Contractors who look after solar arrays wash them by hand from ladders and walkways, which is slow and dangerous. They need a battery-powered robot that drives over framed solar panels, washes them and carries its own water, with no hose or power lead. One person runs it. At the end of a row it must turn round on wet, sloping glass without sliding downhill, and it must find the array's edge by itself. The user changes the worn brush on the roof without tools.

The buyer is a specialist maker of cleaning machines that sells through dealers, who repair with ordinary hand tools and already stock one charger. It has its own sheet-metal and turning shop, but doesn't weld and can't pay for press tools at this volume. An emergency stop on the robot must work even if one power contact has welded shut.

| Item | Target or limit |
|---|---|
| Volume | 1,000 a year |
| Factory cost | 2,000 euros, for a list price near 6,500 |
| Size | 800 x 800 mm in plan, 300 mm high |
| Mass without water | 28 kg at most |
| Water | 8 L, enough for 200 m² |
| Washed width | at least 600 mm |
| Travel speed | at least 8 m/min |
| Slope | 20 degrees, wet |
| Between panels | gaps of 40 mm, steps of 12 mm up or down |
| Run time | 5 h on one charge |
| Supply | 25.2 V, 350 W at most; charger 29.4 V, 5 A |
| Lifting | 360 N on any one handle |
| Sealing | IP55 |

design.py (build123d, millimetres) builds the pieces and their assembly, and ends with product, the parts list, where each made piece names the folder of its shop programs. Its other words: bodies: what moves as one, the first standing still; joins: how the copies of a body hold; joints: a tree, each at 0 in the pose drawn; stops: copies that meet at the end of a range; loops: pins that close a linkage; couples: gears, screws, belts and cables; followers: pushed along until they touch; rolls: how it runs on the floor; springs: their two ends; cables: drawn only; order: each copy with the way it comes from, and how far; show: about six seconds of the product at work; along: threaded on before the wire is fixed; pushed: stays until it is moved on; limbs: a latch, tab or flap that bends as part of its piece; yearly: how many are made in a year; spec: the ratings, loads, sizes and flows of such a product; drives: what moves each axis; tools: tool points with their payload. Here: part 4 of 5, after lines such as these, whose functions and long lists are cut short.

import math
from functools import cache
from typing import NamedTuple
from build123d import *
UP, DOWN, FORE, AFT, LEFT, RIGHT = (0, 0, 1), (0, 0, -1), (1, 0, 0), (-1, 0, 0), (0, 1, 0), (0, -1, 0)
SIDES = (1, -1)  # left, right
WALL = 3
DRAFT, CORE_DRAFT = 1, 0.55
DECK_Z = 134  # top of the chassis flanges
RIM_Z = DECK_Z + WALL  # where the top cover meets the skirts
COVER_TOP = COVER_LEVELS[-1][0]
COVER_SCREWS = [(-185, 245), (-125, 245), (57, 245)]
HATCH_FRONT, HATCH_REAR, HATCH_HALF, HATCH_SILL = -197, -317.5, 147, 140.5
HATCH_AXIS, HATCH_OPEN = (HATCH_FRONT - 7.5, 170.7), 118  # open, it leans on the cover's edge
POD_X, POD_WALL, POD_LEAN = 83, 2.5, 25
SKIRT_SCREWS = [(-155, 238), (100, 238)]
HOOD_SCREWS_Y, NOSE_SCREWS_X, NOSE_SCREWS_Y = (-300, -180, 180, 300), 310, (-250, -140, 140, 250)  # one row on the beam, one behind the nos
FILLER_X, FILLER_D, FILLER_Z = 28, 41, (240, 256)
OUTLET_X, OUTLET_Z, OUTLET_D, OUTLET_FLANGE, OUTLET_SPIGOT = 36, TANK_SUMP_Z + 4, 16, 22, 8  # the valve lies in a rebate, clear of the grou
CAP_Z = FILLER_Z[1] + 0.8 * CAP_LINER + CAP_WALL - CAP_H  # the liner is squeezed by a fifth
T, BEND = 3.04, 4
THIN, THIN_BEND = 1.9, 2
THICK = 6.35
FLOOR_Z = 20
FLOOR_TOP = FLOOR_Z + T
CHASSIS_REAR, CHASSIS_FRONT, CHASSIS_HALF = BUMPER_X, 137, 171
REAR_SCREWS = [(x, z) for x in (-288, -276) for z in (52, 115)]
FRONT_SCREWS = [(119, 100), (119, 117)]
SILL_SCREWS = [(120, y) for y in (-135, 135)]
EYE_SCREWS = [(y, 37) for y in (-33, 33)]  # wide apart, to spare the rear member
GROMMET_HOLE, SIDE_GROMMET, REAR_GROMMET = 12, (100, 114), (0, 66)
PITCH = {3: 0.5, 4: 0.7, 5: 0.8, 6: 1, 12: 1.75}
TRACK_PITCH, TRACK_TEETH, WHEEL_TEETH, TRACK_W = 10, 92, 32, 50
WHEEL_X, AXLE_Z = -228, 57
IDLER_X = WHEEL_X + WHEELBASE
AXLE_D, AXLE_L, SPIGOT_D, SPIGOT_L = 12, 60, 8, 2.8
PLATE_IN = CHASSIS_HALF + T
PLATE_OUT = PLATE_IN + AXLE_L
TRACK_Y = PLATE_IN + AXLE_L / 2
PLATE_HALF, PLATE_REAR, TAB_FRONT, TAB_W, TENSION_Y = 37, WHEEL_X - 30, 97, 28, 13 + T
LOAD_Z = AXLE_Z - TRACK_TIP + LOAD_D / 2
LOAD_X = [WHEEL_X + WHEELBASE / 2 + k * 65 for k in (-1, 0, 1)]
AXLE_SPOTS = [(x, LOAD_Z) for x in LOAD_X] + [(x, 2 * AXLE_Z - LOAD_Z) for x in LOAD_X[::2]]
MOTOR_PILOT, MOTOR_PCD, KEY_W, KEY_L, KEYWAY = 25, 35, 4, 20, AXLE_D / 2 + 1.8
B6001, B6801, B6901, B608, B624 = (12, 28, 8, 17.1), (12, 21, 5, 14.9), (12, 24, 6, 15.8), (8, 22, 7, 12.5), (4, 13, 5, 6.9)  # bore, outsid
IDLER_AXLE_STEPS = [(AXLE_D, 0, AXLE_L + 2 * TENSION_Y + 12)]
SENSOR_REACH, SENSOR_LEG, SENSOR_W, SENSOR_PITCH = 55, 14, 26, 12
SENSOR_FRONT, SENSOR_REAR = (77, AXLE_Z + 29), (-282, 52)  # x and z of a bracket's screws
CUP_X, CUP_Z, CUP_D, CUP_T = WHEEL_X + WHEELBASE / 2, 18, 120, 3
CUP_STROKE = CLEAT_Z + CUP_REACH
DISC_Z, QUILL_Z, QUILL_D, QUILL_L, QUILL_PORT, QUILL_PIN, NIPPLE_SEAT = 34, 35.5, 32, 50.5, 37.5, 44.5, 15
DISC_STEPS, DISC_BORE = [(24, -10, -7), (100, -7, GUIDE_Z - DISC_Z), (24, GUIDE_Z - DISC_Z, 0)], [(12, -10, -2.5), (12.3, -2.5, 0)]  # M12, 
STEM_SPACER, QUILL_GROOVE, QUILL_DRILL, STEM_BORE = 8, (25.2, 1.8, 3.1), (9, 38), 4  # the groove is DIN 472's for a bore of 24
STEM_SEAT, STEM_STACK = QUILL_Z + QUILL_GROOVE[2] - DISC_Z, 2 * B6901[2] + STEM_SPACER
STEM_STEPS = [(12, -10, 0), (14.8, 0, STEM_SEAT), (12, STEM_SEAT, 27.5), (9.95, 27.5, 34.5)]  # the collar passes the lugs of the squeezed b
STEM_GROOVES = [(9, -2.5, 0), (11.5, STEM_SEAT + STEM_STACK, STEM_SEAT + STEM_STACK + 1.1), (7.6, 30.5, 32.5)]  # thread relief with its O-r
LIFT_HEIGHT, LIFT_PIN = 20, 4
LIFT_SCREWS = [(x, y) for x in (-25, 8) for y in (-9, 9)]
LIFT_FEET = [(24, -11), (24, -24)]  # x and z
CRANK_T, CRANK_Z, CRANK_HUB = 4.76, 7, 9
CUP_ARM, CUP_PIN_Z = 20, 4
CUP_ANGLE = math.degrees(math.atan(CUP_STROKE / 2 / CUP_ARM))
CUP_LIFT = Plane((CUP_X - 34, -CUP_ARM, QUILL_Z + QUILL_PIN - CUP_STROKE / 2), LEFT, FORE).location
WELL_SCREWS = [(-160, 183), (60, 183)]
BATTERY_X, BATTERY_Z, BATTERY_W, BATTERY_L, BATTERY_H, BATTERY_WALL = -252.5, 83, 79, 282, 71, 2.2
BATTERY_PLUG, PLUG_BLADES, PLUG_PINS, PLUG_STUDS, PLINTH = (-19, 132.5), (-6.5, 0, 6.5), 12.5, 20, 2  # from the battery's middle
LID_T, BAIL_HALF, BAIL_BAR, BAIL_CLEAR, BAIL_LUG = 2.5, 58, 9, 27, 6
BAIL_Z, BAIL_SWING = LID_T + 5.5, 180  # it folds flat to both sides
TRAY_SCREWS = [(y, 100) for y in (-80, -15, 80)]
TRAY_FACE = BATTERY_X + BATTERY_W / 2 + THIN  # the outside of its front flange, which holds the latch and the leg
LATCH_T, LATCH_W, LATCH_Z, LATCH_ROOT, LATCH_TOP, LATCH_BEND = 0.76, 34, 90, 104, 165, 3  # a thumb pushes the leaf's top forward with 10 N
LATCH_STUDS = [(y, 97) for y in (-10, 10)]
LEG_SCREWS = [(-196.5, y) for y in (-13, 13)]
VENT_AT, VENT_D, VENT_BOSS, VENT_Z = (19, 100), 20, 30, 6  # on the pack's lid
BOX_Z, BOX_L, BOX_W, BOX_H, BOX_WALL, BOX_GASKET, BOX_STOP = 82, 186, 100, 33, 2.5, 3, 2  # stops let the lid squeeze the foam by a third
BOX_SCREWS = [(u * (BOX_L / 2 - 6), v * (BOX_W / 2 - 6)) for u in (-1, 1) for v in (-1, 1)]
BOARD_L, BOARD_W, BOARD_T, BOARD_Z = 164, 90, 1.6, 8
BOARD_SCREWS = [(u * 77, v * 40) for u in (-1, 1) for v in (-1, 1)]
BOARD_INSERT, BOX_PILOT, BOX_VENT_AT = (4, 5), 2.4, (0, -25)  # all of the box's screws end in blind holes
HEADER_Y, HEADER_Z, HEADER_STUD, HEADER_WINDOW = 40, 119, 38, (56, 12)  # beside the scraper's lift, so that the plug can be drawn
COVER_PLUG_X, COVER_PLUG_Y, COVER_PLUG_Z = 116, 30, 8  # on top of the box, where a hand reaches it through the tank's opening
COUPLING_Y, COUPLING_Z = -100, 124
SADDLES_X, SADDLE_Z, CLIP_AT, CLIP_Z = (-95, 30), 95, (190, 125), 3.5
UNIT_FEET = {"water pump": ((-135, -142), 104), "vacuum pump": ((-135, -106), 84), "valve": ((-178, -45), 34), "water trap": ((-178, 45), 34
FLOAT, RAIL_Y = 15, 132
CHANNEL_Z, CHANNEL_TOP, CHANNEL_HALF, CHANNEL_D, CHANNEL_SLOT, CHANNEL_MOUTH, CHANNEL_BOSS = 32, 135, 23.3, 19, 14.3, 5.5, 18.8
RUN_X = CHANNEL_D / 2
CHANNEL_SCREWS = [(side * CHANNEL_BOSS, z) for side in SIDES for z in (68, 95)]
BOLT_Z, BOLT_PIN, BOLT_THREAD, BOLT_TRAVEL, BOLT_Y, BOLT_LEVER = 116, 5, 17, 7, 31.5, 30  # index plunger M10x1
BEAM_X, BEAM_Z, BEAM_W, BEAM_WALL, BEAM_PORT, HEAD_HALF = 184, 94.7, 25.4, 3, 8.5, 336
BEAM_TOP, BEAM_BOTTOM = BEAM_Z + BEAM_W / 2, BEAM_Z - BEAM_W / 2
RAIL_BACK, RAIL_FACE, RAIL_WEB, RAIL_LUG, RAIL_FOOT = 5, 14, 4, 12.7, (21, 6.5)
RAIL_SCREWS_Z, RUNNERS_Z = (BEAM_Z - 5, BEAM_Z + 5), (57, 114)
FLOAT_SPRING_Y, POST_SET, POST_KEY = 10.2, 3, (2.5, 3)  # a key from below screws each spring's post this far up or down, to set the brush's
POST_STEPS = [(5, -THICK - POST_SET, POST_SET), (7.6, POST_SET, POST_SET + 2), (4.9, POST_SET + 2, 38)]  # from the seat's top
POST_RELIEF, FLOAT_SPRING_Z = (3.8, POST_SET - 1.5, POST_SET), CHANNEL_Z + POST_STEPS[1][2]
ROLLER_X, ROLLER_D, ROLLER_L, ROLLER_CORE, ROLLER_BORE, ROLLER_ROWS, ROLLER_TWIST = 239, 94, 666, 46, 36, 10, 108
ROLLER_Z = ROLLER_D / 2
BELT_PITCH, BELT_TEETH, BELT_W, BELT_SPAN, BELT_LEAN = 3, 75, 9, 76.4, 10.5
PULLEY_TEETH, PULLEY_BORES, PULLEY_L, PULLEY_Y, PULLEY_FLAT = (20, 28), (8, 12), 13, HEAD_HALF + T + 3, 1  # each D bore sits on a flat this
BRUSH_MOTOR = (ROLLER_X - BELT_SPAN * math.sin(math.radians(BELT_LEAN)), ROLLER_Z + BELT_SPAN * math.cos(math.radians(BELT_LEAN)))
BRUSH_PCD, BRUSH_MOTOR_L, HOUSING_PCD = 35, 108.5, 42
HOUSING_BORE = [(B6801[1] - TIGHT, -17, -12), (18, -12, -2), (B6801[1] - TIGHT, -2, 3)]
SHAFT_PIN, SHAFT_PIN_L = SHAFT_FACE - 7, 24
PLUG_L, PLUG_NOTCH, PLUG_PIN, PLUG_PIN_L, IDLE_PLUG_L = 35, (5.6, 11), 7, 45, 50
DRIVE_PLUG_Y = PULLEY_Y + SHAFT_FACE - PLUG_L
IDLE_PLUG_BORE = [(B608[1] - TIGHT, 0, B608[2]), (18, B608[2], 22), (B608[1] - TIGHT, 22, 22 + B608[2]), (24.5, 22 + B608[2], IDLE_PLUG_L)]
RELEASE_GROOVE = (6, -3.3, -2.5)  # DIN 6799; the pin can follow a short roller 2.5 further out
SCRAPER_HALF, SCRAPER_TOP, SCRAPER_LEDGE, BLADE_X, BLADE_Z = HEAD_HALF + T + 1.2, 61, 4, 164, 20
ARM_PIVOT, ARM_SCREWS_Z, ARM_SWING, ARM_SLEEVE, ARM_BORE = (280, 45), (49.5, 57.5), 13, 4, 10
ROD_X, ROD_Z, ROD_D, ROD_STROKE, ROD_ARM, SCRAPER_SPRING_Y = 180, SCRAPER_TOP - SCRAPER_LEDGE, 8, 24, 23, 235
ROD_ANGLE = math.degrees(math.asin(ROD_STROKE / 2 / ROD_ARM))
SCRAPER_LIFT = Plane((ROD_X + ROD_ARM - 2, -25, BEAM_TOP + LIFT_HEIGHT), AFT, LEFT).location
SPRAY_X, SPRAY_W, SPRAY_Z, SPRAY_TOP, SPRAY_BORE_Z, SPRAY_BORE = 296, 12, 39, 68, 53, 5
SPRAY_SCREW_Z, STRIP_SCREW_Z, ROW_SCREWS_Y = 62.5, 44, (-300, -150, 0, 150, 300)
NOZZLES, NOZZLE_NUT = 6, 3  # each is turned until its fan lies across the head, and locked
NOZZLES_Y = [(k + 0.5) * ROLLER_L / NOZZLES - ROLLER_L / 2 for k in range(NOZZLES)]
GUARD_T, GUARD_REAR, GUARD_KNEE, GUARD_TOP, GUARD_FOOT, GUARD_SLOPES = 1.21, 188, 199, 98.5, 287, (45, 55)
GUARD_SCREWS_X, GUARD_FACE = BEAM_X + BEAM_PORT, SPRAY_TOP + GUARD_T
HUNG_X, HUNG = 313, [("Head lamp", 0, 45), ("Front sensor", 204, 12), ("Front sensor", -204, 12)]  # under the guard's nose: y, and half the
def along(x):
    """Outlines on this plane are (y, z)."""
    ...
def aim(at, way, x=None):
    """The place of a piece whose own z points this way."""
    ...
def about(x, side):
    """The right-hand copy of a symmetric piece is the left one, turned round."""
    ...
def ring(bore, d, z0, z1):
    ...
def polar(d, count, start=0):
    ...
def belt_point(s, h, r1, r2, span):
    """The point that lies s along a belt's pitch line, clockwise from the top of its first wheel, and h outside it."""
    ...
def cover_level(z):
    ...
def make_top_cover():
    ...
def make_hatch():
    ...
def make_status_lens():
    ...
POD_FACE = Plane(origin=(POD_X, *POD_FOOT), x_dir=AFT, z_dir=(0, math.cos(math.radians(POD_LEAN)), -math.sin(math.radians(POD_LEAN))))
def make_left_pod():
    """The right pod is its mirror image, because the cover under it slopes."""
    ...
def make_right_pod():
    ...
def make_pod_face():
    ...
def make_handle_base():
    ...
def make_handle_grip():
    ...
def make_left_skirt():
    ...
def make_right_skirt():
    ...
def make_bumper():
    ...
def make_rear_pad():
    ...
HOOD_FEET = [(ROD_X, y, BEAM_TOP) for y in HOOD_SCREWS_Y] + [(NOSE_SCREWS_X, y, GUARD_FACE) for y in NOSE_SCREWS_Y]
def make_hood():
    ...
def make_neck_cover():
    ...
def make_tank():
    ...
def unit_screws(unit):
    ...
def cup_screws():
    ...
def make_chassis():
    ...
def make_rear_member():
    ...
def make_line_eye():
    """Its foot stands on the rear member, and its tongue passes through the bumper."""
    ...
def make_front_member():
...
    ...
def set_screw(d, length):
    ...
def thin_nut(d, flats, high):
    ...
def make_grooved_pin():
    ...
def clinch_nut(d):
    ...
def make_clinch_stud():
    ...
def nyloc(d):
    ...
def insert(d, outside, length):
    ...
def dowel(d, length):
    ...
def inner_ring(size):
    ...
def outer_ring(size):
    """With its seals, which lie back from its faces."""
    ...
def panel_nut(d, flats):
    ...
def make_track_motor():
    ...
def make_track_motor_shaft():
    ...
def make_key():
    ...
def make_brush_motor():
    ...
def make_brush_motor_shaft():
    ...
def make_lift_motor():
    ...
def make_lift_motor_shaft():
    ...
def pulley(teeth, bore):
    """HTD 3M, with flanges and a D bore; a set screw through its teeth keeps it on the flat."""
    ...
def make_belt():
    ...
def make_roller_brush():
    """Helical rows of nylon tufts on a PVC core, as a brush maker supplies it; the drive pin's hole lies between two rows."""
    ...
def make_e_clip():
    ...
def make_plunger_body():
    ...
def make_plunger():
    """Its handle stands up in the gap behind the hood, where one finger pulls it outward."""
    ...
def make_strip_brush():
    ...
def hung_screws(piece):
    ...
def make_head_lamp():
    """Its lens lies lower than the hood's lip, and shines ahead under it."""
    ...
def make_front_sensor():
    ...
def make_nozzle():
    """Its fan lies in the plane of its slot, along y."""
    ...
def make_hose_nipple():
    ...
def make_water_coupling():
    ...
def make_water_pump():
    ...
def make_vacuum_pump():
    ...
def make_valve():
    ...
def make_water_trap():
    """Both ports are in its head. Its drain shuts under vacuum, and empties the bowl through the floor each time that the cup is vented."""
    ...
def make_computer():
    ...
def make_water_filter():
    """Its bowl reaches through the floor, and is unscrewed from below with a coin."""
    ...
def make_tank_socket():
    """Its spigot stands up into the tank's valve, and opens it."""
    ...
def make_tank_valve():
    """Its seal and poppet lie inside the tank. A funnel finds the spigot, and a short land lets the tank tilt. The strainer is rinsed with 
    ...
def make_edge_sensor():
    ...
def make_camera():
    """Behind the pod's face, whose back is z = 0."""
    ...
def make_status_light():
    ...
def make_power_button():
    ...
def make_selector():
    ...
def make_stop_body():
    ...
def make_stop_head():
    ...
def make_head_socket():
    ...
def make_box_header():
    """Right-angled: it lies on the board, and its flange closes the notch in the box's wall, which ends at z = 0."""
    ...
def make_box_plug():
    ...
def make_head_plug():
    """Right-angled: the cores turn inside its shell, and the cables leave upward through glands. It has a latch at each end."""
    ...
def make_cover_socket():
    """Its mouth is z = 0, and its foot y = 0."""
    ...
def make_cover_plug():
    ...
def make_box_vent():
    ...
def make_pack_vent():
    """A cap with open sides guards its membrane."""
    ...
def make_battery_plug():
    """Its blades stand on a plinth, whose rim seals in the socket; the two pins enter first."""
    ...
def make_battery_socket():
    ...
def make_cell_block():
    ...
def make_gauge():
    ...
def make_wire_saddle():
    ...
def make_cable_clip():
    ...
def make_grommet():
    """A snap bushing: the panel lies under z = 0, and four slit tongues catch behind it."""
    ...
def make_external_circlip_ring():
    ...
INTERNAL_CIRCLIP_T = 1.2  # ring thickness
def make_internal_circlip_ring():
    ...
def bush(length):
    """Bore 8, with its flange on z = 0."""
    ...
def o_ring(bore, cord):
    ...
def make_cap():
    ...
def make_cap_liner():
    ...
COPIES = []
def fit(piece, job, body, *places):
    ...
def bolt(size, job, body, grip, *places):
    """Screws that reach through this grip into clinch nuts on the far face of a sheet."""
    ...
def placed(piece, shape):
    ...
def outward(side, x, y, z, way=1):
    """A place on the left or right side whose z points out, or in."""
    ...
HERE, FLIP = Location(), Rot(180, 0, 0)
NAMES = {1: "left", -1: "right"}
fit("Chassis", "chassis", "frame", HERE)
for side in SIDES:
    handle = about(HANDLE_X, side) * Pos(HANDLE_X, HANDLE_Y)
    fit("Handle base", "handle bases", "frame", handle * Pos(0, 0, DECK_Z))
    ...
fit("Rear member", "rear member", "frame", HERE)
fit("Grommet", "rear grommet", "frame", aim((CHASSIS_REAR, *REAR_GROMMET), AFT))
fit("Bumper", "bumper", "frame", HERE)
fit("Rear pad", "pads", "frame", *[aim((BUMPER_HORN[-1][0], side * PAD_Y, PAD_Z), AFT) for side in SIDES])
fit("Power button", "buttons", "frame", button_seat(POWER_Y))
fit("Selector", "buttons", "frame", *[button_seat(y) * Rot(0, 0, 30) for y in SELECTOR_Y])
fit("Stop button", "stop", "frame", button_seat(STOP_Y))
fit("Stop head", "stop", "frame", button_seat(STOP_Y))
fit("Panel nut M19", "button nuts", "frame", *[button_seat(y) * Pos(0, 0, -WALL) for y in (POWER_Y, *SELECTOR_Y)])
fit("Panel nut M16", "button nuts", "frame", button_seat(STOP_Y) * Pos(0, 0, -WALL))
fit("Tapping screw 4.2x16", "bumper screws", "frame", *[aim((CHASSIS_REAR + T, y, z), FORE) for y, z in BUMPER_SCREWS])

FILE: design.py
for side, name in NAMES.items():
    inner = CHASSIS_HALF - 2 * T
    brackets = {"rear": Pos(SENSOR_REAR[0], side * inner, SENSOR_REAR[1]) * Rot(0, 0, 90 + 90 * side), "front": Pos(SENSOR_FRONT[0], side * (PLATE_OUT + T), SENSOR_FRONT[1]) * Rot(0, 0, 90 - 90 * side)}
    for end, bracket in brackets.items():
        fit("Sensor bracket", f"{end} brackets", "frame", bracket)
        bolt("M4x10" if end == "rear" else "M4x8", f"{name} {end} bracket screws", "frame", THIN + T * (1 + (end == "rear")), *[bracket * aim((u * SENSOR_PITCH / 2, THIN, 0), LEFT) for u in SIDES])
        fit("Edge sensor", f"{end} sensors", "frame", bracket * Pos(0, SENSOR_REACH, THIN - SENSOR_LEG))
        fit("Panel nut M18", f"{end} sensor nuts", "frame", bracket * Pos(0, SENSOR_REACH, -SENSOR_LEG))
    bolt("M4x8", f"{name} rear member screws", "frame", 2 * T, *[outward(side, x, inner, z, -1) for x, z in REAR_SCREWS if z != SENSOR_REAR[1]])

    drive, idler, edge = f"{name} drive", f"{name} idler", TRACK_Y - TRACK_W / 2
    motor, stub = outward(side, WHEEL_X, CHASSIS_HALF, AXLE_Z), outward(side, WHEEL_X, PLATE_OUT, AXLE_Z, -1)
    fit("Track plate", f"{name} inner plate", "frame", outward(side, 0, PLATE_IN, AXLE_Z, -1))
    fit("Track plate", f"{name} outer plate", "frame", outward(side, 0, PLATE_OUT, AXLE_Z))
    fit("Track motor", f"{name} motor", "frame", motor)
    fit("Track motor shaft", f"{name} motor", drive, motor)
    fit("Key", f"{name} key", drive, motor)
    fit("Screw M4x10", f"{name} motor screws", "frame", *[motor * Pos(x, y, T) for x, y in polar(MOTOR_PCD, 4, 45)])
    fit("Axle", f"{name} axles", "frame", *[outward(side, x, PLATE_IN, z) for x, z in AXLE_SPOTS])
    fit("Screw M6x16", f"{name} inner axle screws", "frame", *[outward(side, x, CHASSIS_HALF - T, z, -1) for x, z in AXLE_SPOTS])
    fit("Screw M6x16", f"{name} outer axle screws", "frame", *[outward(side, x, PLATE_OUT + T, z) for x, z in AXLE_SPOTS])
    for k, x in enumerate(LOAD_X, 1):
        for way, where in ((-1, "inner"), (1, "outer")):
            fit("Load wheel", f"{name} {where} load wheels", f"{name} load wheel {k}", outward(side, x, TRACK_Y, LOAD_Z, way))
    fit("Drive wheel", f"{name} wheel", drive, outward(side, WHEEL_X, edge, AXLE_Z))
    fit("Idler", f"{name} idler", idler, outward(side, IDLER_X, edge, AXLE_Z))
    for job, body, x, y in (("wheel", drive, WHEEL_X, edge + TRACK_W - B6001[2]), ("inner idler", idler, IDLER_X, edge), ("outer idler", idler, IDLER_X, edge + TRACK_W - B6001[2])):
        fit("Bearing 6001 outer", f"{name} {job} bearing", body, outward(side, x, y, AXLE_Z))
        fit("Bearing 6001 inner", f"{name} {job} bearing", "frame", outward(side, x, y, AXLE_Z))
    fit("Idler spacer", f"{name} inner spacer", "frame", outward(side, IDLER_X, PLATE_IN, AXLE_Z))
    fit("Idler spacer", f"{name} outer spacer", "frame", outward(side, IDLER_X, edge + TRACK_W, AXLE_Z))
    fit("Idler axle", f"{name} idler axle", "frame", outward(side, IDLER_X, TRACK_Y - IDLER_AXLE_STEPS[0][2] / 2, AXLE_Z))
    for piece in ("Track", "Track belt"):
        fit(piece, f"{name} {piece.lower()}", "frame", outward(side, WHEEL_X, TRACK_Y, AXLE_Z))
    fit("Stub axle", f"{name} stub", "frame", stub)
    for x, y in polar(MOTOR_PCD, 4, 45):
        fit("Washer M4", f"{name} stub washers", "frame", stub * Pos(x, y, -T) * FLIP)
        fit("Screw M4x8", f"{name} stub screws", "frame", stub * Pos(x, y, -T - 0.8) * FLIP)
    for y, job in ((PLATE_IN - TENSION_Y, "inner lock nuts"), (PLATE_OUT + TENSION_Y, f"{name} lock nut")):
        fit("Screw M5x30", "tension screws", "frame", aim((TAB_FRONT, side * y, AXLE_Z), FORE))
        fit("Lock nut M5", job, "frame", aim((TAB_FRONT - T, side * y, AXLE_Z), AFT))  # a collar that turns with its screw, so that one key from the front sets the track

    mount = Pos(CHASSIS_FRONT, side * RAIL_Y)
    fit("Channel", "channels", "frame", mount)
    fit("Screw M4x10", "channel screws", "frame", *[mount * aim((-T, y, z), AFT) for y, z in CHANNEL_SCREWS])
    lock = outward(side, CHASSIS_FRONT + RUN_X, RAIL_Y + BOLT_Y, BOLT_Z)
    fit("Thin nut M10x1", f"{name} plunger nut", "frame", lock * Pos(0, 0, CHANNEL_HALF - BOLT_Y) * Rot(0, 0, 30))
    fit("Plunger body", f"{name} plunger", "frame", lock)
    fit("Plunger", f"{name} plunger", f"{name} lock", lock * Rot(0, 0, -90 * side))
    for k, z in enumerate(RUNNERS_Z, 1):
        runner = outward(side, CHASSIS_FRONT + RUN_X, RAIL_Y - RAIL_WEB, z, -1)
        fit("Washer M4", f"{name} runner washers", "head", runner)
        fit("Bearing 624 inner", f"{name} runner {k}", "head", runner * Pos(0, 0, 0.8))
        fit("Bearing 624 outer", f"{name} runner {k}", f"{name} runner {k}", runner * Pos(0, 0, 0.8))
        fit("Screw M4x12", f"{name} runner screws", "head", runner * Pos(0, 0, 0.8 + B624[2]))
    fit("Rail", f"{name} rail", "head", mount)
    fit("Screw M5x35", "rail screws", "head", *[aim((BEAM_X + BEAM_W / 2, side * RAIL_Y, z), FORE) for z in RAIL_SCREWS_Z])
    bolt("M4x8", f"{name} front member screws", "frame", 2 * T, *[outward(side, x, CHASSIS_HALF, z) for x, z in FRONT_SCREWS])

for (side, name), spring in zip(NAMES.items(), ("Float spring", "Light float spring")):
    seat = about(CHASSIS_FRONT + RUN_X, side) * Pos(CHASSIS_FRONT + RUN_X, RAIL_Y, CHANNEL_Z)
    fit("Spring seat", f"{name} spring seat", "frame", seat * Pos(0, 0, -THICK))
    fit("Spring post", f"{name} spring post", "frame", seat * Pos(0, FLOAT_SPRING_Y))
    fit("Screw M4x12", "seat screws", "frame", *[seat * aim((0, end * CHANNEL_BOSS, -THICK), DOWN) for end in SIDES])
    fit(spring, "float springs", "frame", seat * Pos(0, FLOAT_SPRING_Y, FLOAT_SPRING_Z - CHANNEL_Z))

BOX = aim((CHASSIS_FRONT - T, 0, BOX_Z), AFT, RIGHT)
HEADER, COUPLING = (aim((CHASSIS_FRONT, *at), FORE, LEFT) for at in ((HEADER_Y, HEADER_Z), (COUPLING_Y, COUPLING_Z)))
COVER_PLUG = BOX * Pos(-COVER_PLUG_Y, BOX_W / 2, BOX_H) * Rot(-DRAFT, 0, 0) * aim((0, 0, CHASSIS_FRONT - T - BOX_H - COVER_PLUG_X), FORE, DOWN)
fit("Front member", "front member", "frame", HERE)
bolt("M4x8", "sill screws", "frame", 2 * T, *[aim((x, y, FLOOR_Z), DOWN) for x, y in SILL_SCREWS])
fit("Control box", "box", "frame", BOX)
fit("Control board", "board", "frame", BOX * Pos(0, 0, BOARD_Z))
fit("Tapping screw 2.9x13", "box screws", "frame", *[BOX * aim((x, y, -T), DOWN) for x, y in BOX_SCREWS])
fit("Insert M3x5", "board inserts", "frame", *[BOX * Pos(x, y, BOARD_Z) for x, y in BOARD_SCREWS])
fit("Screw M3x6", "board screws", "frame", *[BOX * Pos(x, y, BOARD_Z + BOARD_T) for x, y in BOARD_SCREWS])
fit("Box gasket", "gasket", "frame", BOX * Pos(0, 0, BOX_H))
fit("Box lid", "box lid", "frame", BOX * Pos(0, 0, BOX_H + BOX_STOP))
fit("Box vent", "box vent", "frame", BOX * Pos(*BOX_VENT_AT, BOX_H + BOX_STOP + T))
fit("Tapping screw 2.9x13", "lid screws", "frame", *[BOX * Pos(x, y, BOX_H + BOX_STOP + T) for x, y in BOX_SCREWS])
for side, name in NAMES.items():
    for piece in ("Box header", "Box plug"):
        fit(piece, f"{name} {piece.lower()}", "frame", BOX * aim((-side * BOX_L / 2, 0, (BOARD_Z + BOARD_T + BOX_H) / 2), (-side, 0, 0), (0, -side, 0)))
fit("Head socket", "head socket", "frame", HEADER)
fit("Head plug", "head plug", "frame", HEADER)
for piece, job, z in (("Clinch stud", "socket studs", -T), ("Lock nut M3", "socket nuts", 3)):
    fit(piece, job, "frame", *[HEADER * Pos(side * HEADER_STUD, 0, z) for side in SIDES])
for piece in ("Cover socket", "Cover plug"):
    fit(piece, piece.lower(), "frame", COVER_PLUG)
fit("Water coupling", "coupling", "frame", COUPLING)
fit("Panel nut M10", "coupling nut", "frame", COUPLING * Pos(0, 0, -T))

CUP = Pos(CUP_X, 0)
fit("Cup base", "cup base", "frame", CUP)
bolt("M4x8", "cup base screws", "frame", 3 + T, *[Pos(x, y, FLOOR_TOP + 3) for x, y in cup_screws()])
fit("Quill", "quill", "quill", CUP * Pos(0, 0, QUILL_Z))
fit("Stem", "stem", "cup", CUP * Pos(0, 0, DISC_Z))
for job, z in (("lower stem bearing", STEM_SEAT), ("upper stem bearing", STEM_SEAT + B6901[2] + STEM_SPACER)):
    fit("Bearing 6901 outer", job, "quill", CUP * Pos(0, 0, DISC_Z + z))
    fit("Bearing 6901 inner", job, "cup", CUP * Pos(0, 0, DISC_Z + z))
for piece, body in (("Stem spacer", "cup"), ("Quill spacer", "quill")):  # between the inner rings, and between the outer
    fit(piece, piece.lower(), body, CUP * Pos(0, 0, DISC_Z + STEM_SEAT + B6901[2]))
fit("Shaft circlip", "shaft circlip", "cup", CUP * Pos(0, 0, DISC_Z + STEM_GROOVES[1][1]))
fit("Bore circlip", "bore circlip", "quill", CUP * Pos(0, 0, QUILL_Z + QUILL_GROOVE[2] - INTERNAL_CIRCLIP_T))
fit("O-ring 7.5x1.5", "o-ring", "cup", CUP * Pos(0, 0, DISC_Z + sum(STEM_GROOVES[2][1:]) / 2))
fit("Hose nipple", "air nipple", "quill", CUP * aim((0, NIPPLE_SEAT, QUILL_Z + QUILL_PORT), LEFT, UP))
fit("O-ring 9x2", "disc seal", "cup", CUP * Pos(0, 0, DISC_Z + STEM_GROOVES[0][1] / 2))
fit("Cup disc", "disc", "cup", CUP * Pos(0, 0, DISC_Z))
fit("Suction cup", "cup", "cup", CUP * Pos(0, 0, CUP_Z))
fit("Dowel 4x50", "cup pin", "quill", CUP_LIFT * Pos(CUP_ARM, CUP_STROKE / 2, CUP_PIN_Z))
fit("Dowel 4x14", "scraper pin", "scraper crank", SCRAPER_LIFT * Rot(0, 0, ROD_ANGLE) * Pos(ROD_ARM, 0, CRANK_Z))
for lift, at, body, crank, angle in (("cup", CUP_LIFT, "frame", "Crank", CUP_ANGLE), ("scraper", SCRAPER_LIFT, "head", "Scraper crank", ROD_ANGLE)):
    shaft = at * Rot(0, 0, angle)
    fit("Lift bracket", f"{lift} bracket", body, at)
    fit("Lift motor", f"{lift} motor", body, at)
    fit("Lift motor shaft", f"{lift} motor", f"{lift} crank", shaft)
    fit("Screw M3x6", f"{lift} motor screws", body, *[at * Pos(x, y, THIN) for x, y in LIFT_SCREWS])
    fit(crank, f"{lift} crank", f"{lift} crank", shaft * Pos(0, 0, CRANK_Z))
    fit("Set screw M3x6", f"{lift} set screw", f"{lift} crank", shaft * aim((-8.5, 0, CRANK_Z + CRANK_T / 2), AFT))
    fit("Tapping screw 4.2x13" if lift == "cup" else "Screw M4x10", f"{lift} bracket screws", body, *[at * aim((x, THIN - LIFT_HEIGHT, z), LEFT) for x, z in LIFT_FEET])

for unit, (middle, pitch) in UNIT_FEET.items():
    job = "filter" if unit == "water filter" else "unit"
    fit(unit.capitalize(), f"{job}s", "frame", Pos(*middle, FLOOR_TOP))
    bolt("M4x8", f"{job} screws", "frame", 3 + T, *[Pos(x, y, FLOOR_TOP + 3) for x, y in unit_screws(unit)])

fit("Line eye", "line eye", "frame", HERE)
bolt("M4x8", "eye screws", "frame", 2 * T, *[aim((CHASSIS_REAR - T, y, z), AFT) for y, z in EYE_SCREWS])

BATTERY = Pos(BATTERY_X, 0, BATTERY_Z)
fit("Battery tray", "tray", "frame", HERE)
fit("Battery plug", "battery plug", "frame", BATTERY)
for piece, job, z in (("Clinch stud", "plug studs", 0), ("Lock nut M3", "plug nuts", -THIN - 3.2)):
    fit(piece, job, "frame", *[BATTERY * aim((BATTERY_PLUG[0] + side * PLUG_STUDS, BATTERY_PLUG[1], z), DOWN) for side in SIDES])
bolt("M4x8", "tray screws", "frame", THIN + T, *[aim((CHASSIS_REAR + T + THIN, y, z), FORE) for y, z in TRAY_SCREWS])
fit("Battery latch", "latch", "frame", along(TRAY_FACE).location)
fit("Tray leg", "leg", "frame", HERE)
fit("Grommet", "leg grommet", "frame", aim((TRAY_FACE + LATCH_T + T, *REAR_GROMMET), FORE))
for piece, job, x in (("Clinch stud", "latch studs", -THIN), ("Lock nut M3", "latch nuts", LATCH_T + T)):
    fit(piece, job, "frame", *[aim((TRAY_FACE + x, y, z), FORE) for y, z in LATCH_STUDS])
bolt("M4x8", "leg screws", "frame", 2 * T, *[Pos(x, y, FLOOR_TOP + T) for x, y in LEG_SCREWS])
for piece in ("Battery case", "Battery socket", "Cell block"):
    fit(piece, piece.lower(), "battery", BATTERY)
for piece in ("Battery lid", "Gauge"):
    fit(piece, piece.lower(), "battery", BATTERY * Pos(0, 0, BATTERY_H))
fit("Pack vent", "pack vent", "battery", BATTERY * Pos(*VENT_AT, BATTERY_H + VENT_Z))
BAIL = BATTERY * Pos(0, 0, BATTERY_H + BAIL_Z)
fit("Bail", "bail", "bail", BAIL * Pos(0, 0, -THICK / 2))
for side, name in NAMES.items():
    fit("Grooved pin", f"{name} bail pin", "battery", BAIL * outward(side, 0, BAIL_HALF + 0.5 + BAIL_LUG, 0))
fit("Tank well", "well", "frame", HERE)
bolt("M4x8", "well screws", "frame", WALL + T, *[Pos(x, side * y, RIM_Z) for x, y in WELL_SCREWS for side in SIDES])
fit("Tank", "tank", "tank", HERE)
fit("Tank valve", "tank valve", "tank", Pos(OUTLET_X, 0, OUTLET_Z))
for piece in ("Cap", "Cap liner"):
    fit(piece, "cap", "cap", Pos(FILLER_X, 0, CAP_Z))

fit("Left skirt", "skirts", "frame", HERE)
fit("Right skirt", "skirts", "frame", HERE)
bolt("M4x8", "skirt screws", "frame", WALL + T, *[Pos(x, side * y, RIM_Z) for x, y in SKIRT_SCREWS for side in SIDES])
fit("Top cover", "cover", "frame", HERE)
fit("Tapping screw 4.2x16", "cover screws", "frame", *[aim((x, side * y, DECK_Z - T), DOWN) for x, y in COVER_SCREWS for side in SIDES])
fit("Status lens", "lens", "frame", cover_level(COVER_TOP - 1.5).location)
fit("Status light", "status light", "frame", cover_level(COVER_TOP - WALL).location)
fit("Hatch", "hatch", "hatch", HERE)
for side, name in NAMES.items():
    seat = about(POD_X, side) * POD_FACE.offset(-POD_WALL - 0.5).location
    fit(f"{name.capitalize()} pod", f"{name} pod", "frame", HERE)
    fit("Pod face", f"{name} pod face", "frame", seat)
    fit("Camera", f"{name} camera", "frame", seat)
    fit("Grooved pin", f"{name} hatch pin", "frame", outward(side, HATCH_AXIS[0], HATCH_HALF - 6, HATCH_AXIS[1], -1))

fit("Beam", "beam", "head", HERE)
for side, name in NAMES.items():
    fit("End plate" if side > 0 else "Idle end plate", f"{name} end plate", "head", aim((0, side * (HEAD_HALF + T / 2) + T / 2, 0), RIGHT, FORE))
    fit("Screw M4x10", f"{name} end screws", "head", *[outward(side, x, HEAD_HALF + T, z) for x, z in BEAM_PORTS + [(SPRAY_X, SPRAY_SCREW_Z)]])
    fit("Screw M6x16", f"{name} end screws", "head", outward(side, SPRAY_X, HEAD_HALF + T, SPRAY_BORE_Z))
    fit("Set screw M6x6", f"{name} water plug", "head", outward(side, SPRAY_X, HEAD_HALF - 15, SPRAY_BORE_Z))
    pivot = outward(side, ARM_PIVOT[0], HEAD_HALF + T, ARM_PIVOT[1])
    fit("Arm sleeve", f"{name} sleeve", "head", pivot)
    bolt("M4x10", f"{name} pivot screws", "head", ARM_SLEEVE + T, pivot * Pos(0, 0, ARM_SLEEVE))
    fit("Scraper arm", f"{name} arm", "scraper", aim((0, side * (SCRAPER_HALF + THIN / 2) + THIN / 2, 0), RIGHT, FORE))
    fit("Arm bush", f"{name} arm bush", "scraper", outward(side, ARM_PIVOT[0], SCRAPER_HALF, ARM_PIVOT[1], -1))
    fit("Screw M4x10", f"{name} arm screws", "scraper", *[outward(side, BLADE_X, SCRAPER_HALF + THIN, z) for z in ARM_SCREWS_Z])
    fit("Scraper spring", "scraper springs", "head", Pos(ROD_X, side * SCRAPER_SPRING_Y, SCRAPER_TOP))
    fit("Screw M4x6", "spring screws", "scraper", Pos(ROD_X, side * SCRAPER_SPRING_Y, SCRAPER_TOP))
fit("Cable clip", "cable clip", "head", Pos(*CLIP_AT, BEAM_TOP))
fit("Bush", "upper bush", "head", Pos(ROD_X, 0, BEAM_TOP))
fit("Bush", "lower bush", "head", Pos(ROD_X, 0, BEAM_BOTTOM) * FLIP)
fit("Lift rod", "lift rod", "scraper rod", Pos(ROD_X, 0, ROD_Z))
fit("Large washer", "rod washer", "scraper rod", Pos(ROD_X, 0, ROD_Z) * FLIP)
fit("Screw M5x10", "rod screw", "scraper rod", Pos(ROD_X, 0, ROD_Z - 1.2) * FLIP)
fit("Scraper holder", "holder", "scraper", HERE)
fit("Scraper blade", "blade", "scraper", HERE)
fit("Spray rail", "spray rail", "head", HERE)
fit("Thin nut M5", "nozzle nuts", "head", *[aim((SPRAY_X, y, SPRAY_Z), DOWN) for y in NOZZLES_Y])
fit("Nozzle", "nozzles", "head", *[aim((SPRAY_X, y, SPRAY_Z - NOZZLE_NUT), DOWN) for y in NOZZLES_Y])
fit("Hose nipple", "water nipple", "head", Pos(SPRAY_X, COUPLING_Y, SPRAY_TOP))
fit("Strip brush", "strip brush", "head", Pos(SPRAY_X + SPRAY_W / 2, 0))
fit("Screw M4x10", "strip screws", "head", *[aim((SPRAY_X + SPRAY_W / 2 + 3, y, STRIP_SCREW_Z), FORE) for y in ROW_SCREWS_Y])
fit("Splash guard", "guard", "head", HERE)
fit("Screw M4x6", "rear guard screws", "head", *[aim((GUARD_SCREWS_X, y, BEAM_BOTTOM - GUARD_T), DOWN) for y in ROW_SCREWS_Y])
fit("Screw M4x8", "front guard screws", "head", *[Pos(SPRAY_X, y, GUARD_FACE) for y in ROW_SCREWS_Y])
for piece, y, _ in HUNG:
    fit(piece, "hung units", "head", Pos(HUNG_X, y, SPRAY_TOP))
    fit("Screw M3x6", "hung screws", "head", *[Pos(HUNG_X, y + v, GUARD_FACE) for _, v in hung_screws(piece)])

HOUSING, BRUSH = outward(1, ROLLER_X, HEAD_HALF + T, ROLLER_Z), outward(1, BRUSH_MOTOR[0], HEAD_HALF, BRUSH_MOTOR[1])
BELT, IDLE = outward(1, BRUSH_MOTOR[0], PULLEY_Y, BRUSH_MOTOR[1]) * Rot(0, 0, 90 - BELT_LEAN), outward(-1, ROLLER_X, ROLLER_L / 2 - IDLE_PLUG_L, ROLLER_Z)


def meshed(teeth, centre, tooth):
    """The place of a pulley that lies this far along the belt, turned to take that tooth of it."""
    x, y = belt_point((tooth + 0.5) * BELT_PITCH, 0, *(n * BELT_PITCH / (2 * math.pi) for n in PULLEY_TEETH), BELT_SPAN)
    return BELT * Pos(centre, 0) * Rot(0, 0, math.degrees(math.atan2(y, x - centre)) % (360 / teeth) - 180 / teeth + 180 * bool(centre) + 180)


ROTOR, ROLLER = meshed(PULLEY_TEETH[0], 0, BELT_TEETH - 5), meshed(PULLEY_TEETH[1], BELT_SPAN, 30)
fit("Bearing housing", "housing", "head", HOUSING)
bolt("M4x8", "housing screws", "head", 3 + T, *[HOUSING * Pos(x, y, 3) for x, y in polar(HOUSING_PCD, 3, 270)])
for job, (d, z, _) in (("inner roller bearing", HOUSING_BORE[0]), ("outer roller bearing", HOUSING_BORE[2])):
    fit("Bearing 6801 outer", job, "head", HOUSING * Pos(0, 0, z))
    fit("Bearing 6801 inner", job, "roller", HOUSING * Pos(0, 0, z))
fit("Roller shaft", "roller shaft", "roller", ROLLER)
fit("Dowel 4x24", "drive pin", "roller", ROLLER * aim((-SHAFT_PIN_L / 2, 0, SHAFT_PIN), FORE))
fit("Brush motor", "brush motor", "head", BRUSH)
fit("Brush motor shaft", "brush motor", "brush rotor", ROTOR * Pos(0, 0, HEAD_HALF - PULLEY_Y))
fit("Screw M4x10", "brush motor screws", "head", *[BRUSH * Pos(x, y, T) for x, y in polar(BRUSH_PCD, 4, 45)])
for piece, body, place, bore in zip(("Motor pulley", "Roller pulley"), ("brush rotor", "roller"), (ROTOR, ROLLER), PULLEY_BORES):
    fit(piece, "pulleys", body, place)
    fit("Set screw M3x4", f"{piece.lower()} screw", body, place * aim((bore / 2 - PULLEY_FLAT - 0.03 + 4, 0, PULLEY_L / 2), FORE))
fit("Belt", "belt", "head", BELT * Pos(0, 0, PULLEY_L / 2 + 0.25))
fit("Roller brush", "roller brush", "roller", ROLLER * Pos(0, 0, -PULLEY_Y))
fit("Drive plug", "drive plug", "roller", ROLLER * Pos(0, 0, DRIVE_PLUG_Y - PULLEY_Y))
fit("Dowel 4x45", "core pin", "roller", ROLLER * aim((-PLUG_PIN_L / 2, 0, DRIVE_PLUG_Y + PLUG_PIN - PULLEY_Y), FORE))
fit("Idle plug", "idle plug", "roller", IDLE)
for job, (d, z, _) in (("inner idle bearing", IDLE_PLUG_BORE[0]), ("outer idle bearing", IDLE_PLUG_BORE[2])):
    fit("Bearing 608 outer", job, "roller", IDLE * Pos(0, 0, z))
    fit("Bearing 608 inner", job, "head", IDLE * Pos(0, 0, z))
fit("Release spring", "release spring", "head", IDLE * Pos(0, 0, IDLE_PLUG_BORE[2][2]))
fit("Release pin", "release pin", "release pin", IDLE)
fit("E-clip", "release clip", "release pin", IDLE * Pos(0, 0, RELEASE_GROOVE[1] + 0.05))
fit("Hood", "hood", "head", HERE)
fit("Insert M4x8", "hood inserts", "head", *[aim(foot, DOWN) for foot in HOOD_FEET])
fit("Screw M4x35", "hood screws", "head", *[aim((ROD_X, y, BEAM_BOTTOM), DOWN) for y in HOOD_SCREWS_Y])
fit("Screw M4x8", "nose screws", "head", *[aim((NOSE_SCREWS_X, y, SPRAY_TOP), DOWN) for y in NOSE_SCREWS_Y])
fit("Neck cover", "neck cover", "head", HERE)


if __name__ == "__main__":
    assembly = Compound(children=[
        *placed("Chassis", make_chassis()),  # Chassis
        *placed("Handle base", make_handle_base()),  # Handle base
        *placed("Handle grip", make_handle_grip()),  # Handle grip
        *placed("Tapping screw 4.2x32", tapping_screw(4.2, 32)),  # Tapping screw 4.2x32
        *placed("Wire saddle", make_wire_saddle()),  # Wire saddle
        *placed("Grommet", make_grommet()),  # Grommet
        *placed("Rear member", make_rear_member()),  # Rear member
        *placed("Bumper", make_bumper()),  # Bumper
        *placed("Rear pad", make_rear_pad()),  # Rear pad
        *placed("Power button", make_power_button()),  # Power button
        *placed("Selector", make_selector()),  # Selector
        *placed("Stop button", make_stop_body()),  # Stop button
        *placed("Stop head", make_stop_head()),  # Stop head
        *placed("Panel nut M19", panel_nut(19, 22)),  # Panel nut M19
        *placed("Panel nut M16", panel_nut(16, 19)),  # Panel nut M16
        *placed("Tapping screw 4.2x16", tapping_screw(4.2, 16)),  # Tapping screw 4.2x16
        *placed("Sensor bracket", make_sensor_bracket()),  # Sensor bracket
        *placed("Screw M4x10", button_screw(4, 10)),  # Screw M4x10
        *placed("Clinch nut M4", clinch_nut(4)),  # Clinch nut M4
        *placed("Edge sensor", make_edge_sensor()),  # Edge sensor
        *placed("Panel nut M18", panel_nut(18, 22)),  # Panel nut M18
        *placed("Screw M4x8", button_screw(4, 8)),  # Screw M4x8
        *placed("Track plate", make_track_plate()),  # Track plate
        *placed("Track motor", make_track_motor()),  # Track motor
        *placed("Track motor shaft", make_track_motor_shaft()),  # Track motor shaft
        *placed("Key", make_key()),  # Key
        *placed("Axle", make_axle()),  # Axle
        *placed("Screw M6x16", button_screw(6, 16)),  # Screw M6x16
        *placed("Load wheel", make_load_wheel()),  # Load wheel
        *placed("Drive wheel", make_drive_wheel()),  # Drive wheel
        *placed("Idler", make_idler()),  # Idler
        *placed("Bearing 6001 outer", outer_ring(B6001)),  # Bearing 6001 outer
        *placed("Bearing 6001 inner", inner_ring(B6001)),  # Bearing 6001 inner
        *placed("Idler spacer", joined(ring(AXLE_D + 0.1, 16, 0, 5))),  # Idler spacer
        *placed("Idler axle", make_idler_axle()),  # Idler axle
        *placed("Track", make_track()),  # Track
        *placed("Track belt", make_track_belt()),  # Track belt
        *placed("Stub axle", make_stub_axle()),  # Stub axle
        *placed("Washer M4", joined(ring(4.3, 9, 0, 0.8))),  # Washer M4
        *placed("Screw M5x30", button_screw(5, 30)),  # Screw M5x30
        *placed("Lock nut M5", nyloc(5)),  # Lock nut M5
        *placed("Channel", make_channel()),  # Channel
        *placed("Thin nut M10x1", thin_nut(10, 16, 5)),  # Thin nut M10x1
        *placed("Plunger body", make_plunger_body()),  # Plunger body
        *placed("Plunger", make_plunger()),  # Plunger
        *placed("Bearing 624 inner", inner_ring(B624)),  # Bearing 624 inner
        *placed("Bearing 624 outer", outer_ring(B624)),  # Bearing 624 outer
        *placed("Screw M4x12", button_screw(4, 12)),  # Screw M4x12
        *placed("Rail", make_rail()),  # Rail
        *placed("Screw M5x35", button_screw(5, 35)),  # Screw M5x35
        *placed("Spring seat", make_spring_seat()),  # Spring seat
        *placed("Spring post", make_spring_post()),  # Spring post
        *placed("Float spring", make_float_spring()),  # Float spring
        *placed("Light float spring", make_light_float_spring()),  # Light float spring
        *placed("Front member", make_front_member()),  # Front member
        *placed("Control box", make_control_box()),  # Control box
        *placed("Control board", make_control_board()),  # Control board
        *placed("Insert M3x5", insert(3, *BOARD_INSERT)),  # Insert M3x5
        *placed("Box gasket", make_box_gasket()),  # Box gasket
        *placed("Box lid", make_box_lid()),  # Box lid
        *placed("Box vent", make_box_vent()),  # Box vent
        *placed("Tapping screw 2.9x13", tapping_screw(2.9, 13)),  # Tapping screw 2.9x13
        *placed("Box header", make_box_header()),  # Box header
        *placed("Box plug", make_box_plug()),  # Box plug
        *placed("Head socket", make_head_socket()),  # Head socket
        *placed("Head plug", make_head_plug()),  # Head plug
        *placed("Cover socket", make_cover_socket()),  # Cover socket
        *placed("Cover plug", make_cover_plug()),  # Cover plug
        *placed("Water coupling", make_water_coupling()),  # Water coupling
        *placed("Panel nut M10", panel_nut(10, 12)),  # Panel nut M10
        *placed("Cup base", make_cup_base()),  # Cup base
        *placed("Quill", make_quill()),  # Quill

        *placed("Stem", make_stem()),  # Stem
        *placed("Bearing 6901 outer", outer_ring(B6901)),  # Bearing 6901 outer
        *placed("Bearing 6901 inner", inner_ring(B6901)),  # Bearing 6901 inner
        *placed("Stem spacer", joined(ring(12.1, 15, 0, STEM_SPACER))),  # Stem spacer
        *placed("Quill spacer", joined(ring(21, B6901[1] - 0.1, 0, STEM_SPACER))),  # Quill spacer
        *placed("Shaft circlip", make_external_circlip_ring()),  # Shaft circlip
        *placed("Bore circlip", make_internal_circlip_ring()),  # Bore circlip
        *placed("O-ring 7.5x1.5", o_ring(7.5, 1.5)),  # O-ring 7.5x1.5
        *placed("Hose nipple", make_hose_nipple()),  # Hose nipple
        *placed("O-ring 9x2", o_ring(9, 2)),  # O-ring 9x2
        *placed("Cup disc", make_cup_disc()),  # Cup disc
        *placed("Suction cup", make_cup()),  # Suction cup
        *placed("Dowel 4x50", dowel(4, 50)),  # Dowel 4x50
        *placed("Dowel 4x14", dowel(4, 14)),  # Dowel 4x14
        *placed("Lift bracket", make_lift_bracket()),  # Lift bracket
        *placed("Lift motor", make_lift_motor()),  # Lift motor
        *placed("Lift motor shaft", make_lift_motor_shaft()),  # Lift motor shaft
        *placed("Screw M3x6", button_screw(3, 6)),  # Screw M3x6
        *placed("Crank", make_crank()),  # Crank
        *placed("Set screw M3x6", set_screw(3, 6)),  # Set screw M3x6
        *placed("Tapping screw 4.2x13", tapping_screw(4.2, 13)),  # Tapping screw 4.2x13
        *placed("Scraper crank", make_scraper_crank()),  # Scraper crank
        *placed("Water pump", make_water_pump()),  # Water pump
        *placed("Vacuum pump", make_vacuum_pump()),  # Vacuum pump
        *placed("Valve", make_valve()),  # Valve
        *placed("Water trap", make_water_trap()),  # Water trap
        *placed("Computer", make_computer()),  # Computer
        *placed("Tank socket", make_tank_socket()),  # Tank socket
        *placed("Water filter", make_water_filter()),  # Water filter
        *placed("Line eye", make_line_eye()),  # Line eye
        *placed("Battery tray", make_battery_tray()),  # Battery tray
        *placed("Battery latch", make_battery_latch()),  # Battery latch
        *placed("Tray leg", make_tray_leg()),  # Tray leg
        *placed("Battery plug", make_battery_plug()),  # Battery plug
        *placed("Clinch stud", make_clinch_stud()),  # Clinch stud
        *placed("Lock nut M3", nyloc(3)),  # Lock nut M3
        *placed("Battery case", make_battery_case()),  # Battery case
        *placed("Battery socket", make_battery_socket()),  # Battery socket
        *placed("Cell block", make_cell_block()),  # Cell block
        *placed("Battery lid", make_battery_lid()),  # Battery lid
        *placed("Gauge", make_gauge()),  # Gauge
        *placed("Pack vent", make_pack_vent()),  # Pack vent
        *placed("Bail", make_bail()),  # Bail
        *placed("Grooved pin", make_grooved_pin()),  # Grooved pin
        *placed("Tank well", make_tank_well()),  # Tank well
        *placed("Tank", make_tank()),  # Tank
        *placed("Tank valve", make_tank_valve()),  # Tank valve
        *placed("Cap", make_cap()),  # Cap
        *placed("Cap liner", make_cap_liner()),  # Cap liner
        *placed("Left skirt", make_left_skirt()),  # Left skirt
        *placed("Right skirt", make_right_skirt()),  # Right skirt
        *placed("Top cover", make_top_cover()),  # Top cover
        *placed("Status lens", make_status_lens()),  # Status lens
        *placed("Status light", make_status_light()),  # Status light
        *placed("Hatch", make_hatch()),  # Hatch
        *placed("Left pod", make_left_pod()),  # Left pod
        *placed("Pod face", make_pod_face()),  # Pod face
        *placed("Camera", make_camera()),  # Camera
        *placed("Right pod", make_right_pod()),  # Right pod
        *placed("Beam", make_beam()),  # Beam
        *placed("End plate", make_end_plate()),  # End plate
        *placed("Set screw M6x6", set_screw(6, 6)),  # Set screw M6x6
        *placed("Arm sleeve", joined(ring(4.3, 7.95, 0, ARM_SLEEVE))),  # Arm sleeve
        *placed("Scraper arm", make_scraper_arm()),  # Scraper arm
        *placed("Arm bush", bush(3)),  # Arm bush
        *placed("Scraper spring", make_scraper_spring()),  # Scraper spring
        *placed("Screw M4x6", button_screw(4, 6)),  # Screw M4x6
        *placed("Idle end plate", make_idle_end_plate()),  # Idle end plate
        *placed("Cable clip", make_cable_clip()),  # Cable clip
        *placed("Bush", bush(6)),  # Bush
        *placed("Lift rod", make_lift_rod()),  # Lift rod
        *placed("Large washer", joined(ring(5.3, 15, 0, 1.2))),  # Large washer
        *placed("Screw M5x10", button_screw(5, 10)),  # Screw M5x10
        *placed("Scraper holder", make_scraper_holder()),  # Scraper holder
        *placed("Scraper blade", make_scraper_blade()),  # Scraper blade
        *placed("Spray rail", make_spray_rail()),  # Spray rail
        *placed("Thin nut M5", thin_nut(5, 8, 2.5)),  # Thin nut M5
        *placed("Nozzle", make_nozzle()),  # Nozzle
        *placed("Strip brush", make_strip_brush()),  # Strip brush
        *placed("Splash guard", make_splash_guard()),  # Splash guard
        *placed("Head lamp", make_head_lamp()),  # Head lamp
        *placed("Front sensor", make_front_sensor()),  # Front sensor
        *placed("Bearing housing", make_bearing_housing()),  # Bearing housing
        *placed("Bearing 6801 outer", outer_ring(B6801)),  # Bearing 6801 outer
        *placed("Bearing 6801 inner", inner_ring(B6801)),  # Bearing 6801 inner
        *placed("Roller shaft", make_roller_shaft()),  # Roller shaft
        *placed("Dowel 4x24", dowel(4, 24)),  # Dowel 4x24
        *placed("Brush motor", make_brush_motor()),  # Brush motor
        *placed("Brush motor shaft", make_brush_motor_shaft()),  # Brush motor shaft
        *placed("Motor pulley", pulley(PULLEY_TEETH[0], 8)),  # Motor pulley
        *placed("Set screw M3x4", set_screw(3, 4)),  # Set screw M3x4
        *placed("Roller pulley", pulley(PULLEY_TEETH[1], 12)),  # Roller pulley
        *placed("Belt", make_belt()),  # Belt
        *placed("Roller brush", make_roller_brush()),  # Roller brush
        *placed("Drive plug", make_drive_plug()),  # Drive plug
        *placed("Dowel 4x45", dowel(4, 45)),  # Dowel 4x45
        *placed("Idle plug", make_idle_plug()),  # Idle plug
        *placed("Bearing 608 outer", outer_ring(B608)),  # Bearing 608 outer
        *placed("Bearing 608 inner", inner_ring(B608)),  # Bearing 608 inner
        *placed("Release spring", make_release_spring()),  # Release spring
        *placed("Release pin", make_release_pin()),  # Release pin
        *placed("E-clip", make_e_clip()),  # E-clip
        *placed("Hood", make_hood()),  # Hood
        *placed("Insert M4x8", insert(4, 5, 8)),  # Insert M4x8
        *placed("Screw M4x35", button_screw(4, 35)),  # Screw M4x35
        *placed("Neck cover", make_neck_cover()),  # Neck cover
    ])


def of(*jobs):
    return [c.name for c in COPIES if c.job in jobs]


def one(job, piece=""):
    return next(c.name for c in COPIES if c.job == job and piece in c.piece)


def put(job, way, travel, **how):
    return {"put": of(job), "from": way, "travel": travel, **how}


def slid(job, travel):
    """A step for copies that come along their own z."""
    place = next(c.place for c in COPIES if c.job == job)
    return put(job, [round(v, 6) for v in Plane(place).z_dir * math.copysign(1, travel)], abs(travel))


def first(job):
    return {"put": of(job)}


def group(name, way, travel, *steps, **how):
    return [{"group": name, "steps": list(steps)}, {"put": [f"@{name}"], "from": way, "travel": travel, **how}]


def made(piece, material, finish, **more):
    return {piece: {"folder": piece.lower().replace(" ", "_"), "material": material, "finish": finish, **more}}


def unit(name, finish, grams, material="stainless steel 304", **more):
    return {"bought": name, "finish": finish, "grams": grams, "material": material, **more}


def thread(d, pitch, start, end, male=False):
    return {"male": male, "d": d, "pitch": pitch, "from": list(start), "to": list(end)}


def upright(d, pitch, z0, z1, male=True):
    return [thread(d, pitch, (0, 0, z0), (0, 0, z1), male)]


def face_holes(d, spots, deep):
    return [thread(d, PITCH[d], (x, y, 0), (x, y, -deep)) for x, y in spots]


ORANGE, GREY, DARK, BLACK, WHITE = "#f07c12 plastic", "#72767c plastic", "#4a4d52 plastic", "#17181c plastic", "#ececee plastic"
SHEET, BAR, PROFILE, STAINLESS = "aluminium 5052-H32", "aluminium 6061-T6", "aluminium 6063-T6", "stainless steel 303"
ALUMINIUM, STEEL, RUBBER = "aluminium", "stainless steel", "black rubber"
TRACK_MOTOR = "brushless planetary gear motor 42 mm, 24 V 50 W, 139:1, 28 rpm, 10 N m, with driver, Hall encoder and power-off brake in one sealed case, IP65"
BRUSH_GEAR_MOTOR = "brushless planetary gear motor 42 mm, 24 V 40 W, 420 rpm, 0.8 N m, D shaft 8, with driver and Hall encoder, IP65"
LIFT_MOTOR = "worm gear motor 24 V 10 rpm, 1 N m, 46 x 32, shaft 6 mm, with encoder, IP65"
PLUNGER = "index plunger M10x1 with L-handle, pin 5, travel 7, stainless"
JERRYCAN_CAP = "vented jerrycan cap DIN 45 with liner"
STOP_BUTTON = "emergency stop button 16 mm, 30 mm head, twist release, 2 NC, IP65"

pieces = {}
for piece in ("Top cover", "Hatch", "Left pod", "Right pod", "Neck cover"):
    pieces |= made(piece, "ASA", ORANGE)
for piece in ("Left skirt", "Right skirt", "Bumper", "Hood"):
    pieces |= made(piece, "ASA", GREY)
for piece in ("Chassis", "Rear member", "Line eye", "Front member", "Sensor bracket", "Track plate", "Lift bracket", "Battery tray", "Tray leg", "Box lid", "Spring seat", "End plate", "Idle end plate", "Splash guard", "Bail"):
    pieces |= made(piece, SHEET, "black anodised aluminium" if piece in ("Chassis", "Front member", "Spring seat", "Bail") else ALUMINIUM)
for piece in ("Drive wheel", "Idler", "Stub axle", "Quill", "Bearing housing", "Drive plug", "Idle plug"):
    pieces |= made(piece, BAR, ALUMINIUM)
for piece in ("Channel", "Rail", "Beam", "Spray rail"):
    pieces |= made(piece, PROFILE, "black anodised aluminium")
for piece in ("Axle", "Idler axle", "Roller shaft", "Release pin", "Lift rod"):
    pieces |= made(piece, STAINLESS, STEEL)
for piece in ("Crank", "Scraper crank", "Scraper arm", "Float spring", "Light float spring", "Scraper spring", "Release spring"):
    pieces |= made(piece, "stainless steel 304", STEEL)
for piece, material, finish in (
    ("Handle base", "PA6-GF30", BLACK), ("Handle grip", "PA6-GF30", BLACK), ("Pod face", "ASA", DARK), ("Status lens", "acrylic", "#202226 plastic"), ("Rear pad", "rubber EPDM", RUBBER),
    ("Track", "rubber EPDM", RUBBER), ("Load wheel", "acetal (POM)", WHITE), ("Cup base", "acetal (POM)", BLACK), ("Suction cup", "rubber EPDM", RUBBER),
    ("Tank well", "ABS", BLACK), ("Battery case", "PC-ABS V0", BLACK), ("Battery lid", "PC-ABS V0", BLACK), ("Box gasket", "foam", RUBBER), ("Control board", "FR4", "green plastic"),
    ("Scraper holder", PROFILE, "#72767c paint"), ("Scraper blade", "rubber EPDM", RUBBER),
):
    pieces |= made(piece, material, finish)
pieces |= made("Stem", STAINLESS, STEEL, threads=upright(12, PITCH[12], STEM_GROOVES[0][1], STEM_STEPS[0][1]))
pieces |= made("Cup disc", BAR, ALUMINIUM, threads=upright(12, PITCH[12], DISC_BORE[0][2], DISC_BORE[0][1], False))
pieces |= made("Spring post", STAINLESS, STEEL, threads=upright(5, PITCH[5], POST_RELIEF[1], POST_STEPS[0][1]))
pieces |= made("Battery latch", "stainless spring steel 301", STEEL, flexible=True)
pieces |= made("Tank", "HDPE", WHITE)
pieces |= made("Control box", "PC-ABS V0", DARK)
for piece in dict.fromkeys(c.piece for c in COPIES):
    kind, _, size = piece.rpartition(" ")
    standard = {"Screw": "ISO7380", "Tapping screw": "TAPPING", "Set screw": "ISO4026", "Dowel": "ISO2338", "Thin nut": "ISO4035", "Lock nut": "ISO10511", "Clinch nut": "CLINCH", "Washer": "ISO7089"}.get(kind)
    if standard:  # machine screws carry a locking patch
        pieces[piece] = {"bought": f"{standard} {size}", "finish": STEEL, "material": "stainless steel 304"}
    elif size in ("inner", "outer"):
        pieces[piece] = {"bought": kind.upper(), "finish": STEEL, "material": "stainless steel 420"}
    elif kind == "Panel nut":
        pieces[piece] = unit(f"panel nut {size}x1", STEEL, 1 if size == "M10" else 3, threads=upright(int(size[1:]), 1, 0, -3, False))
    elif kind == "O-ring":
        pieces[piece] = {"bought": f"ORING {size}", "material": "rubber NBR", "finish": RUBBER}
pieces |= {
    "Track motor": unit(TRACK_MOTOR, "blackened steel", 1150, threads=face_holes(4, polar(MOTOR_PCD, 4, 45), 8)),
    "Track motor shaft": unit(TRACK_MOTOR, STEEL, 55),
    "Brush motor": unit(BRUSH_GEAR_MOTOR, STEEL, 680, threads=face_holes(4, polar(BRUSH_PCD, 4, 45), 8)),
    "Brush motor shaft": unit(BRUSH_GEAR_MOTOR, STEEL, 15),
    "Lift motor": unit(LIFT_MOTOR, STEEL, 170, threads=face_holes(3, LIFT_SCREWS, 5)),
    "Lift motor shaft": unit(LIFT_MOTOR, STEEL, 8),
    "Insert M3x5": {"bought": "INSERT M3x5", "finish": "brass"},
    "Insert M4x8": {"bought": "INSERT M4x8", "finish": "brass"},
    "Track belt": unit("endless rubber timing belt T10, 50 wide, 920 long, 92 teeth, aramid cords, guide rib 7 x 5.5, back ground for coating", RUBBER, 205, "rubber EPDM"),
    "Key": unit("parallel key DIN 6885 4 x 4 x 20", STEEL, 2.5),
    "Idler spacer": unit("spacer sleeve 12 x 16 x 5", STEEL, 3.5),
    "Shaft circlip": unit("shaft circlip DIN 471 12 x 1, groove 11.5 x 1.1", "blackened spring steel", 0.496, "spring steel"),
    "Bore circlip": unit("bore circlip DIN 472 24 x 1.2, groove 25.2 x 1.3", STEEL, 1.381, "stainless spring steel 301"),
    "E-clip": {"bought": "DIN6799 6", "finish": STEEL, "material": "stainless spring steel 301"},
    "Stem spacer": unit("spacer sleeve 12 x 15 x 8", STEEL, 4),
    "Quill spacer": unit("outer-ring bearing spacer 21 x 24 x 8", STEEL, 6.5),
    "Arm sleeve": unit("spacer sleeve 4.3 x 8 x 4", STEEL, 1.1),
    "Large washer": unit("large washer ISO 7093, 5.3 x 15 x 1.2", STEEL, 1.5),
    "Arm bush": unit("flanged plain bush 8 x 10 x 3, flange 15, plastic", "#d8c86a plastic", 0.3, "acetal (POM)"),
    "Bush": unit("flanged plain bush 8 x 10 x 6, flange 15, plastic", "#d8c86a plastic", 0.4, "acetal (POM)"),
    "Motor pulley": unit("timing pulley HTD 3M, 20 teeth, 9 mm belt, D bore 8 x 7", ALUMINIUM, 8, BAR, threads=[thread(3, 0.5, (3, 0, PULLEY_L / 2), (9, 0, PULLEY_L / 2))]),
    "Roller pulley": unit("timing pulley HTD 3M, 28 teeth, 9 mm belt, D bore 12 x 11", ALUMINIUM, 15, BAR, threads=[thread(3, 0.5, (5, 0, PULLEY_L / 2), (13, 0, PULLEY_L / 2))]),
    "Clinch stud": {"bought": "STUD M3x10", "finish": STEEL, "material": "stainless steel 304"},
    "Grooved pin": unit("grooved pin 3 x 12, round head, stainless, ISO 8746", STEEL, 0.84),
    "Belt": unit("timing belt HTD 3M, 9 wide, endless, 225 long, 75 teeth", RUBBER, 5, "rubber CR"),
    "Roller brush": unit("nylon roller brush 94 x 666, 0.2 filaments, on a PVC core 46 x 36", "#2f55b0 plastic", 860, "PVC"),
    "Strip brush": unit("nylon strip brush 660 x 50 in an aluminium back", BLACK, 130, "PA6"),
    "Plunger body": unit(PLUNGER, STEEL, 10, threads=upright(10, 1, -1, -BOLT_THREAD)),
    "Plunger": unit(PLUNGER, BLACK, 10),
    "Nozzle": unit("flat spray nozzle M5, 0.25 mm, 140 degrees, 0.035 L/min at 2 bar, with a core that unscrews for cleaning", "brass", 3, "brass C360", threads=upright(5, PITCH[5], 0, -9)),
    "Hose nipple": unit("hose nipple M5 with sealing ring, for 6 x 4 tube", "brass", 3, "brass C360", threads=upright(5, PITCH[5], 0, -5)),
    "Water coupling": unit("bulkhead quick coupling M10x1 for 6 mm tube", WHITE, 5, "acetal (POM)", threads=upright(10, 1, 0, -11)),
    "Water pump": unit("sealed diaphragm water pump 24 V 10 W, 0.3 L/min, 3 bar, with flow switch, IP65", DARK, 230, "PA6-GF30"),
    "Vacuum pump": unit("sealed diaphragm vacuum pump 24 V 8 W, 60 kPa, with pressure sensor, IP65", DARK, 140, "PA6-GF30"),
    "Valve": unit("three-way solenoid valve 24 V 3 W with potted coil, IP65", BLACK, 50, "PA6-GF30"),
    "Water trap": unit("self-draining water trap with membrane filter for 6 mm tube", "clear", 20, "PC"),
    "Computer": unit("sealed vision computer 5 V 10 W with radio and inertial unit, IP65", "black anodised aluminium", 320, BAR),
    "Water filter": unit("in-line water filter for 6 mm tube, 0.1 mm stainless mesh in a screw-off bowl, 6 bar, foot mounted", "clear", 18, "PC"),
    "Tank socket": unit("tank coupling with 8 mm spigot, foot mounted, 6 mm outlet", WHITE, 15, "acetal (POM)"),
    "Cap": unit(JERRYCAN_CAP, BLACK, 18, "PP"),
    "Cap liner": unit(JERRYCAN_CAP, RUBBER, 1, "rubber EPDM"),
    "Tank valve": unit("self-closing recessed tank outlet for an 8 mm spigot, with strainer, HDPE body for spin welding, EPDM seals", WHITE, 3, "HDPE"),
    "Edge sensor": unit("ultrasonic sensor M18x1, 20 to 250 mm, 24 V, open collector, IP67", BLACK, 25, "PBT-GF30", threads=upright(18, 1, 0, -10)),
    "Camera": unit("camera module with range sensor, 5 V 1 W, IP65", "#101114 plastic", 14, "PC"),
    "Status light": unit("potted three-colour LED strip 24 V 2 W", WHITE, 14, "PC"),
    "Head lamp": unit("sealed LED bar lamp 24 V 5 W, IP67", "black anodised aluminium", 110, BAR, threads=face_holes(3, hung_screws("Head lamp"), 6)),
    "Front sensor": unit("flat ultrasonic sensor 34 x 20 x 11, 20 to 250 mm, 24 V, open collector, IP67", BLACK, 15, "PBT-GF30", threads=face_holes(3, hung_screws("Front sensor"), 6)),
    "Power button": unit("panel push button 19 mm, momentary, flush, 5 A, IP65", STEEL, 18, threads=upright(19, 1, 0, -18)),
    "Selector": unit("panel selector switch 19 mm, two positions, 5 A, IP65", STEEL, 20, threads=upright(19, 1, 0, -18)),
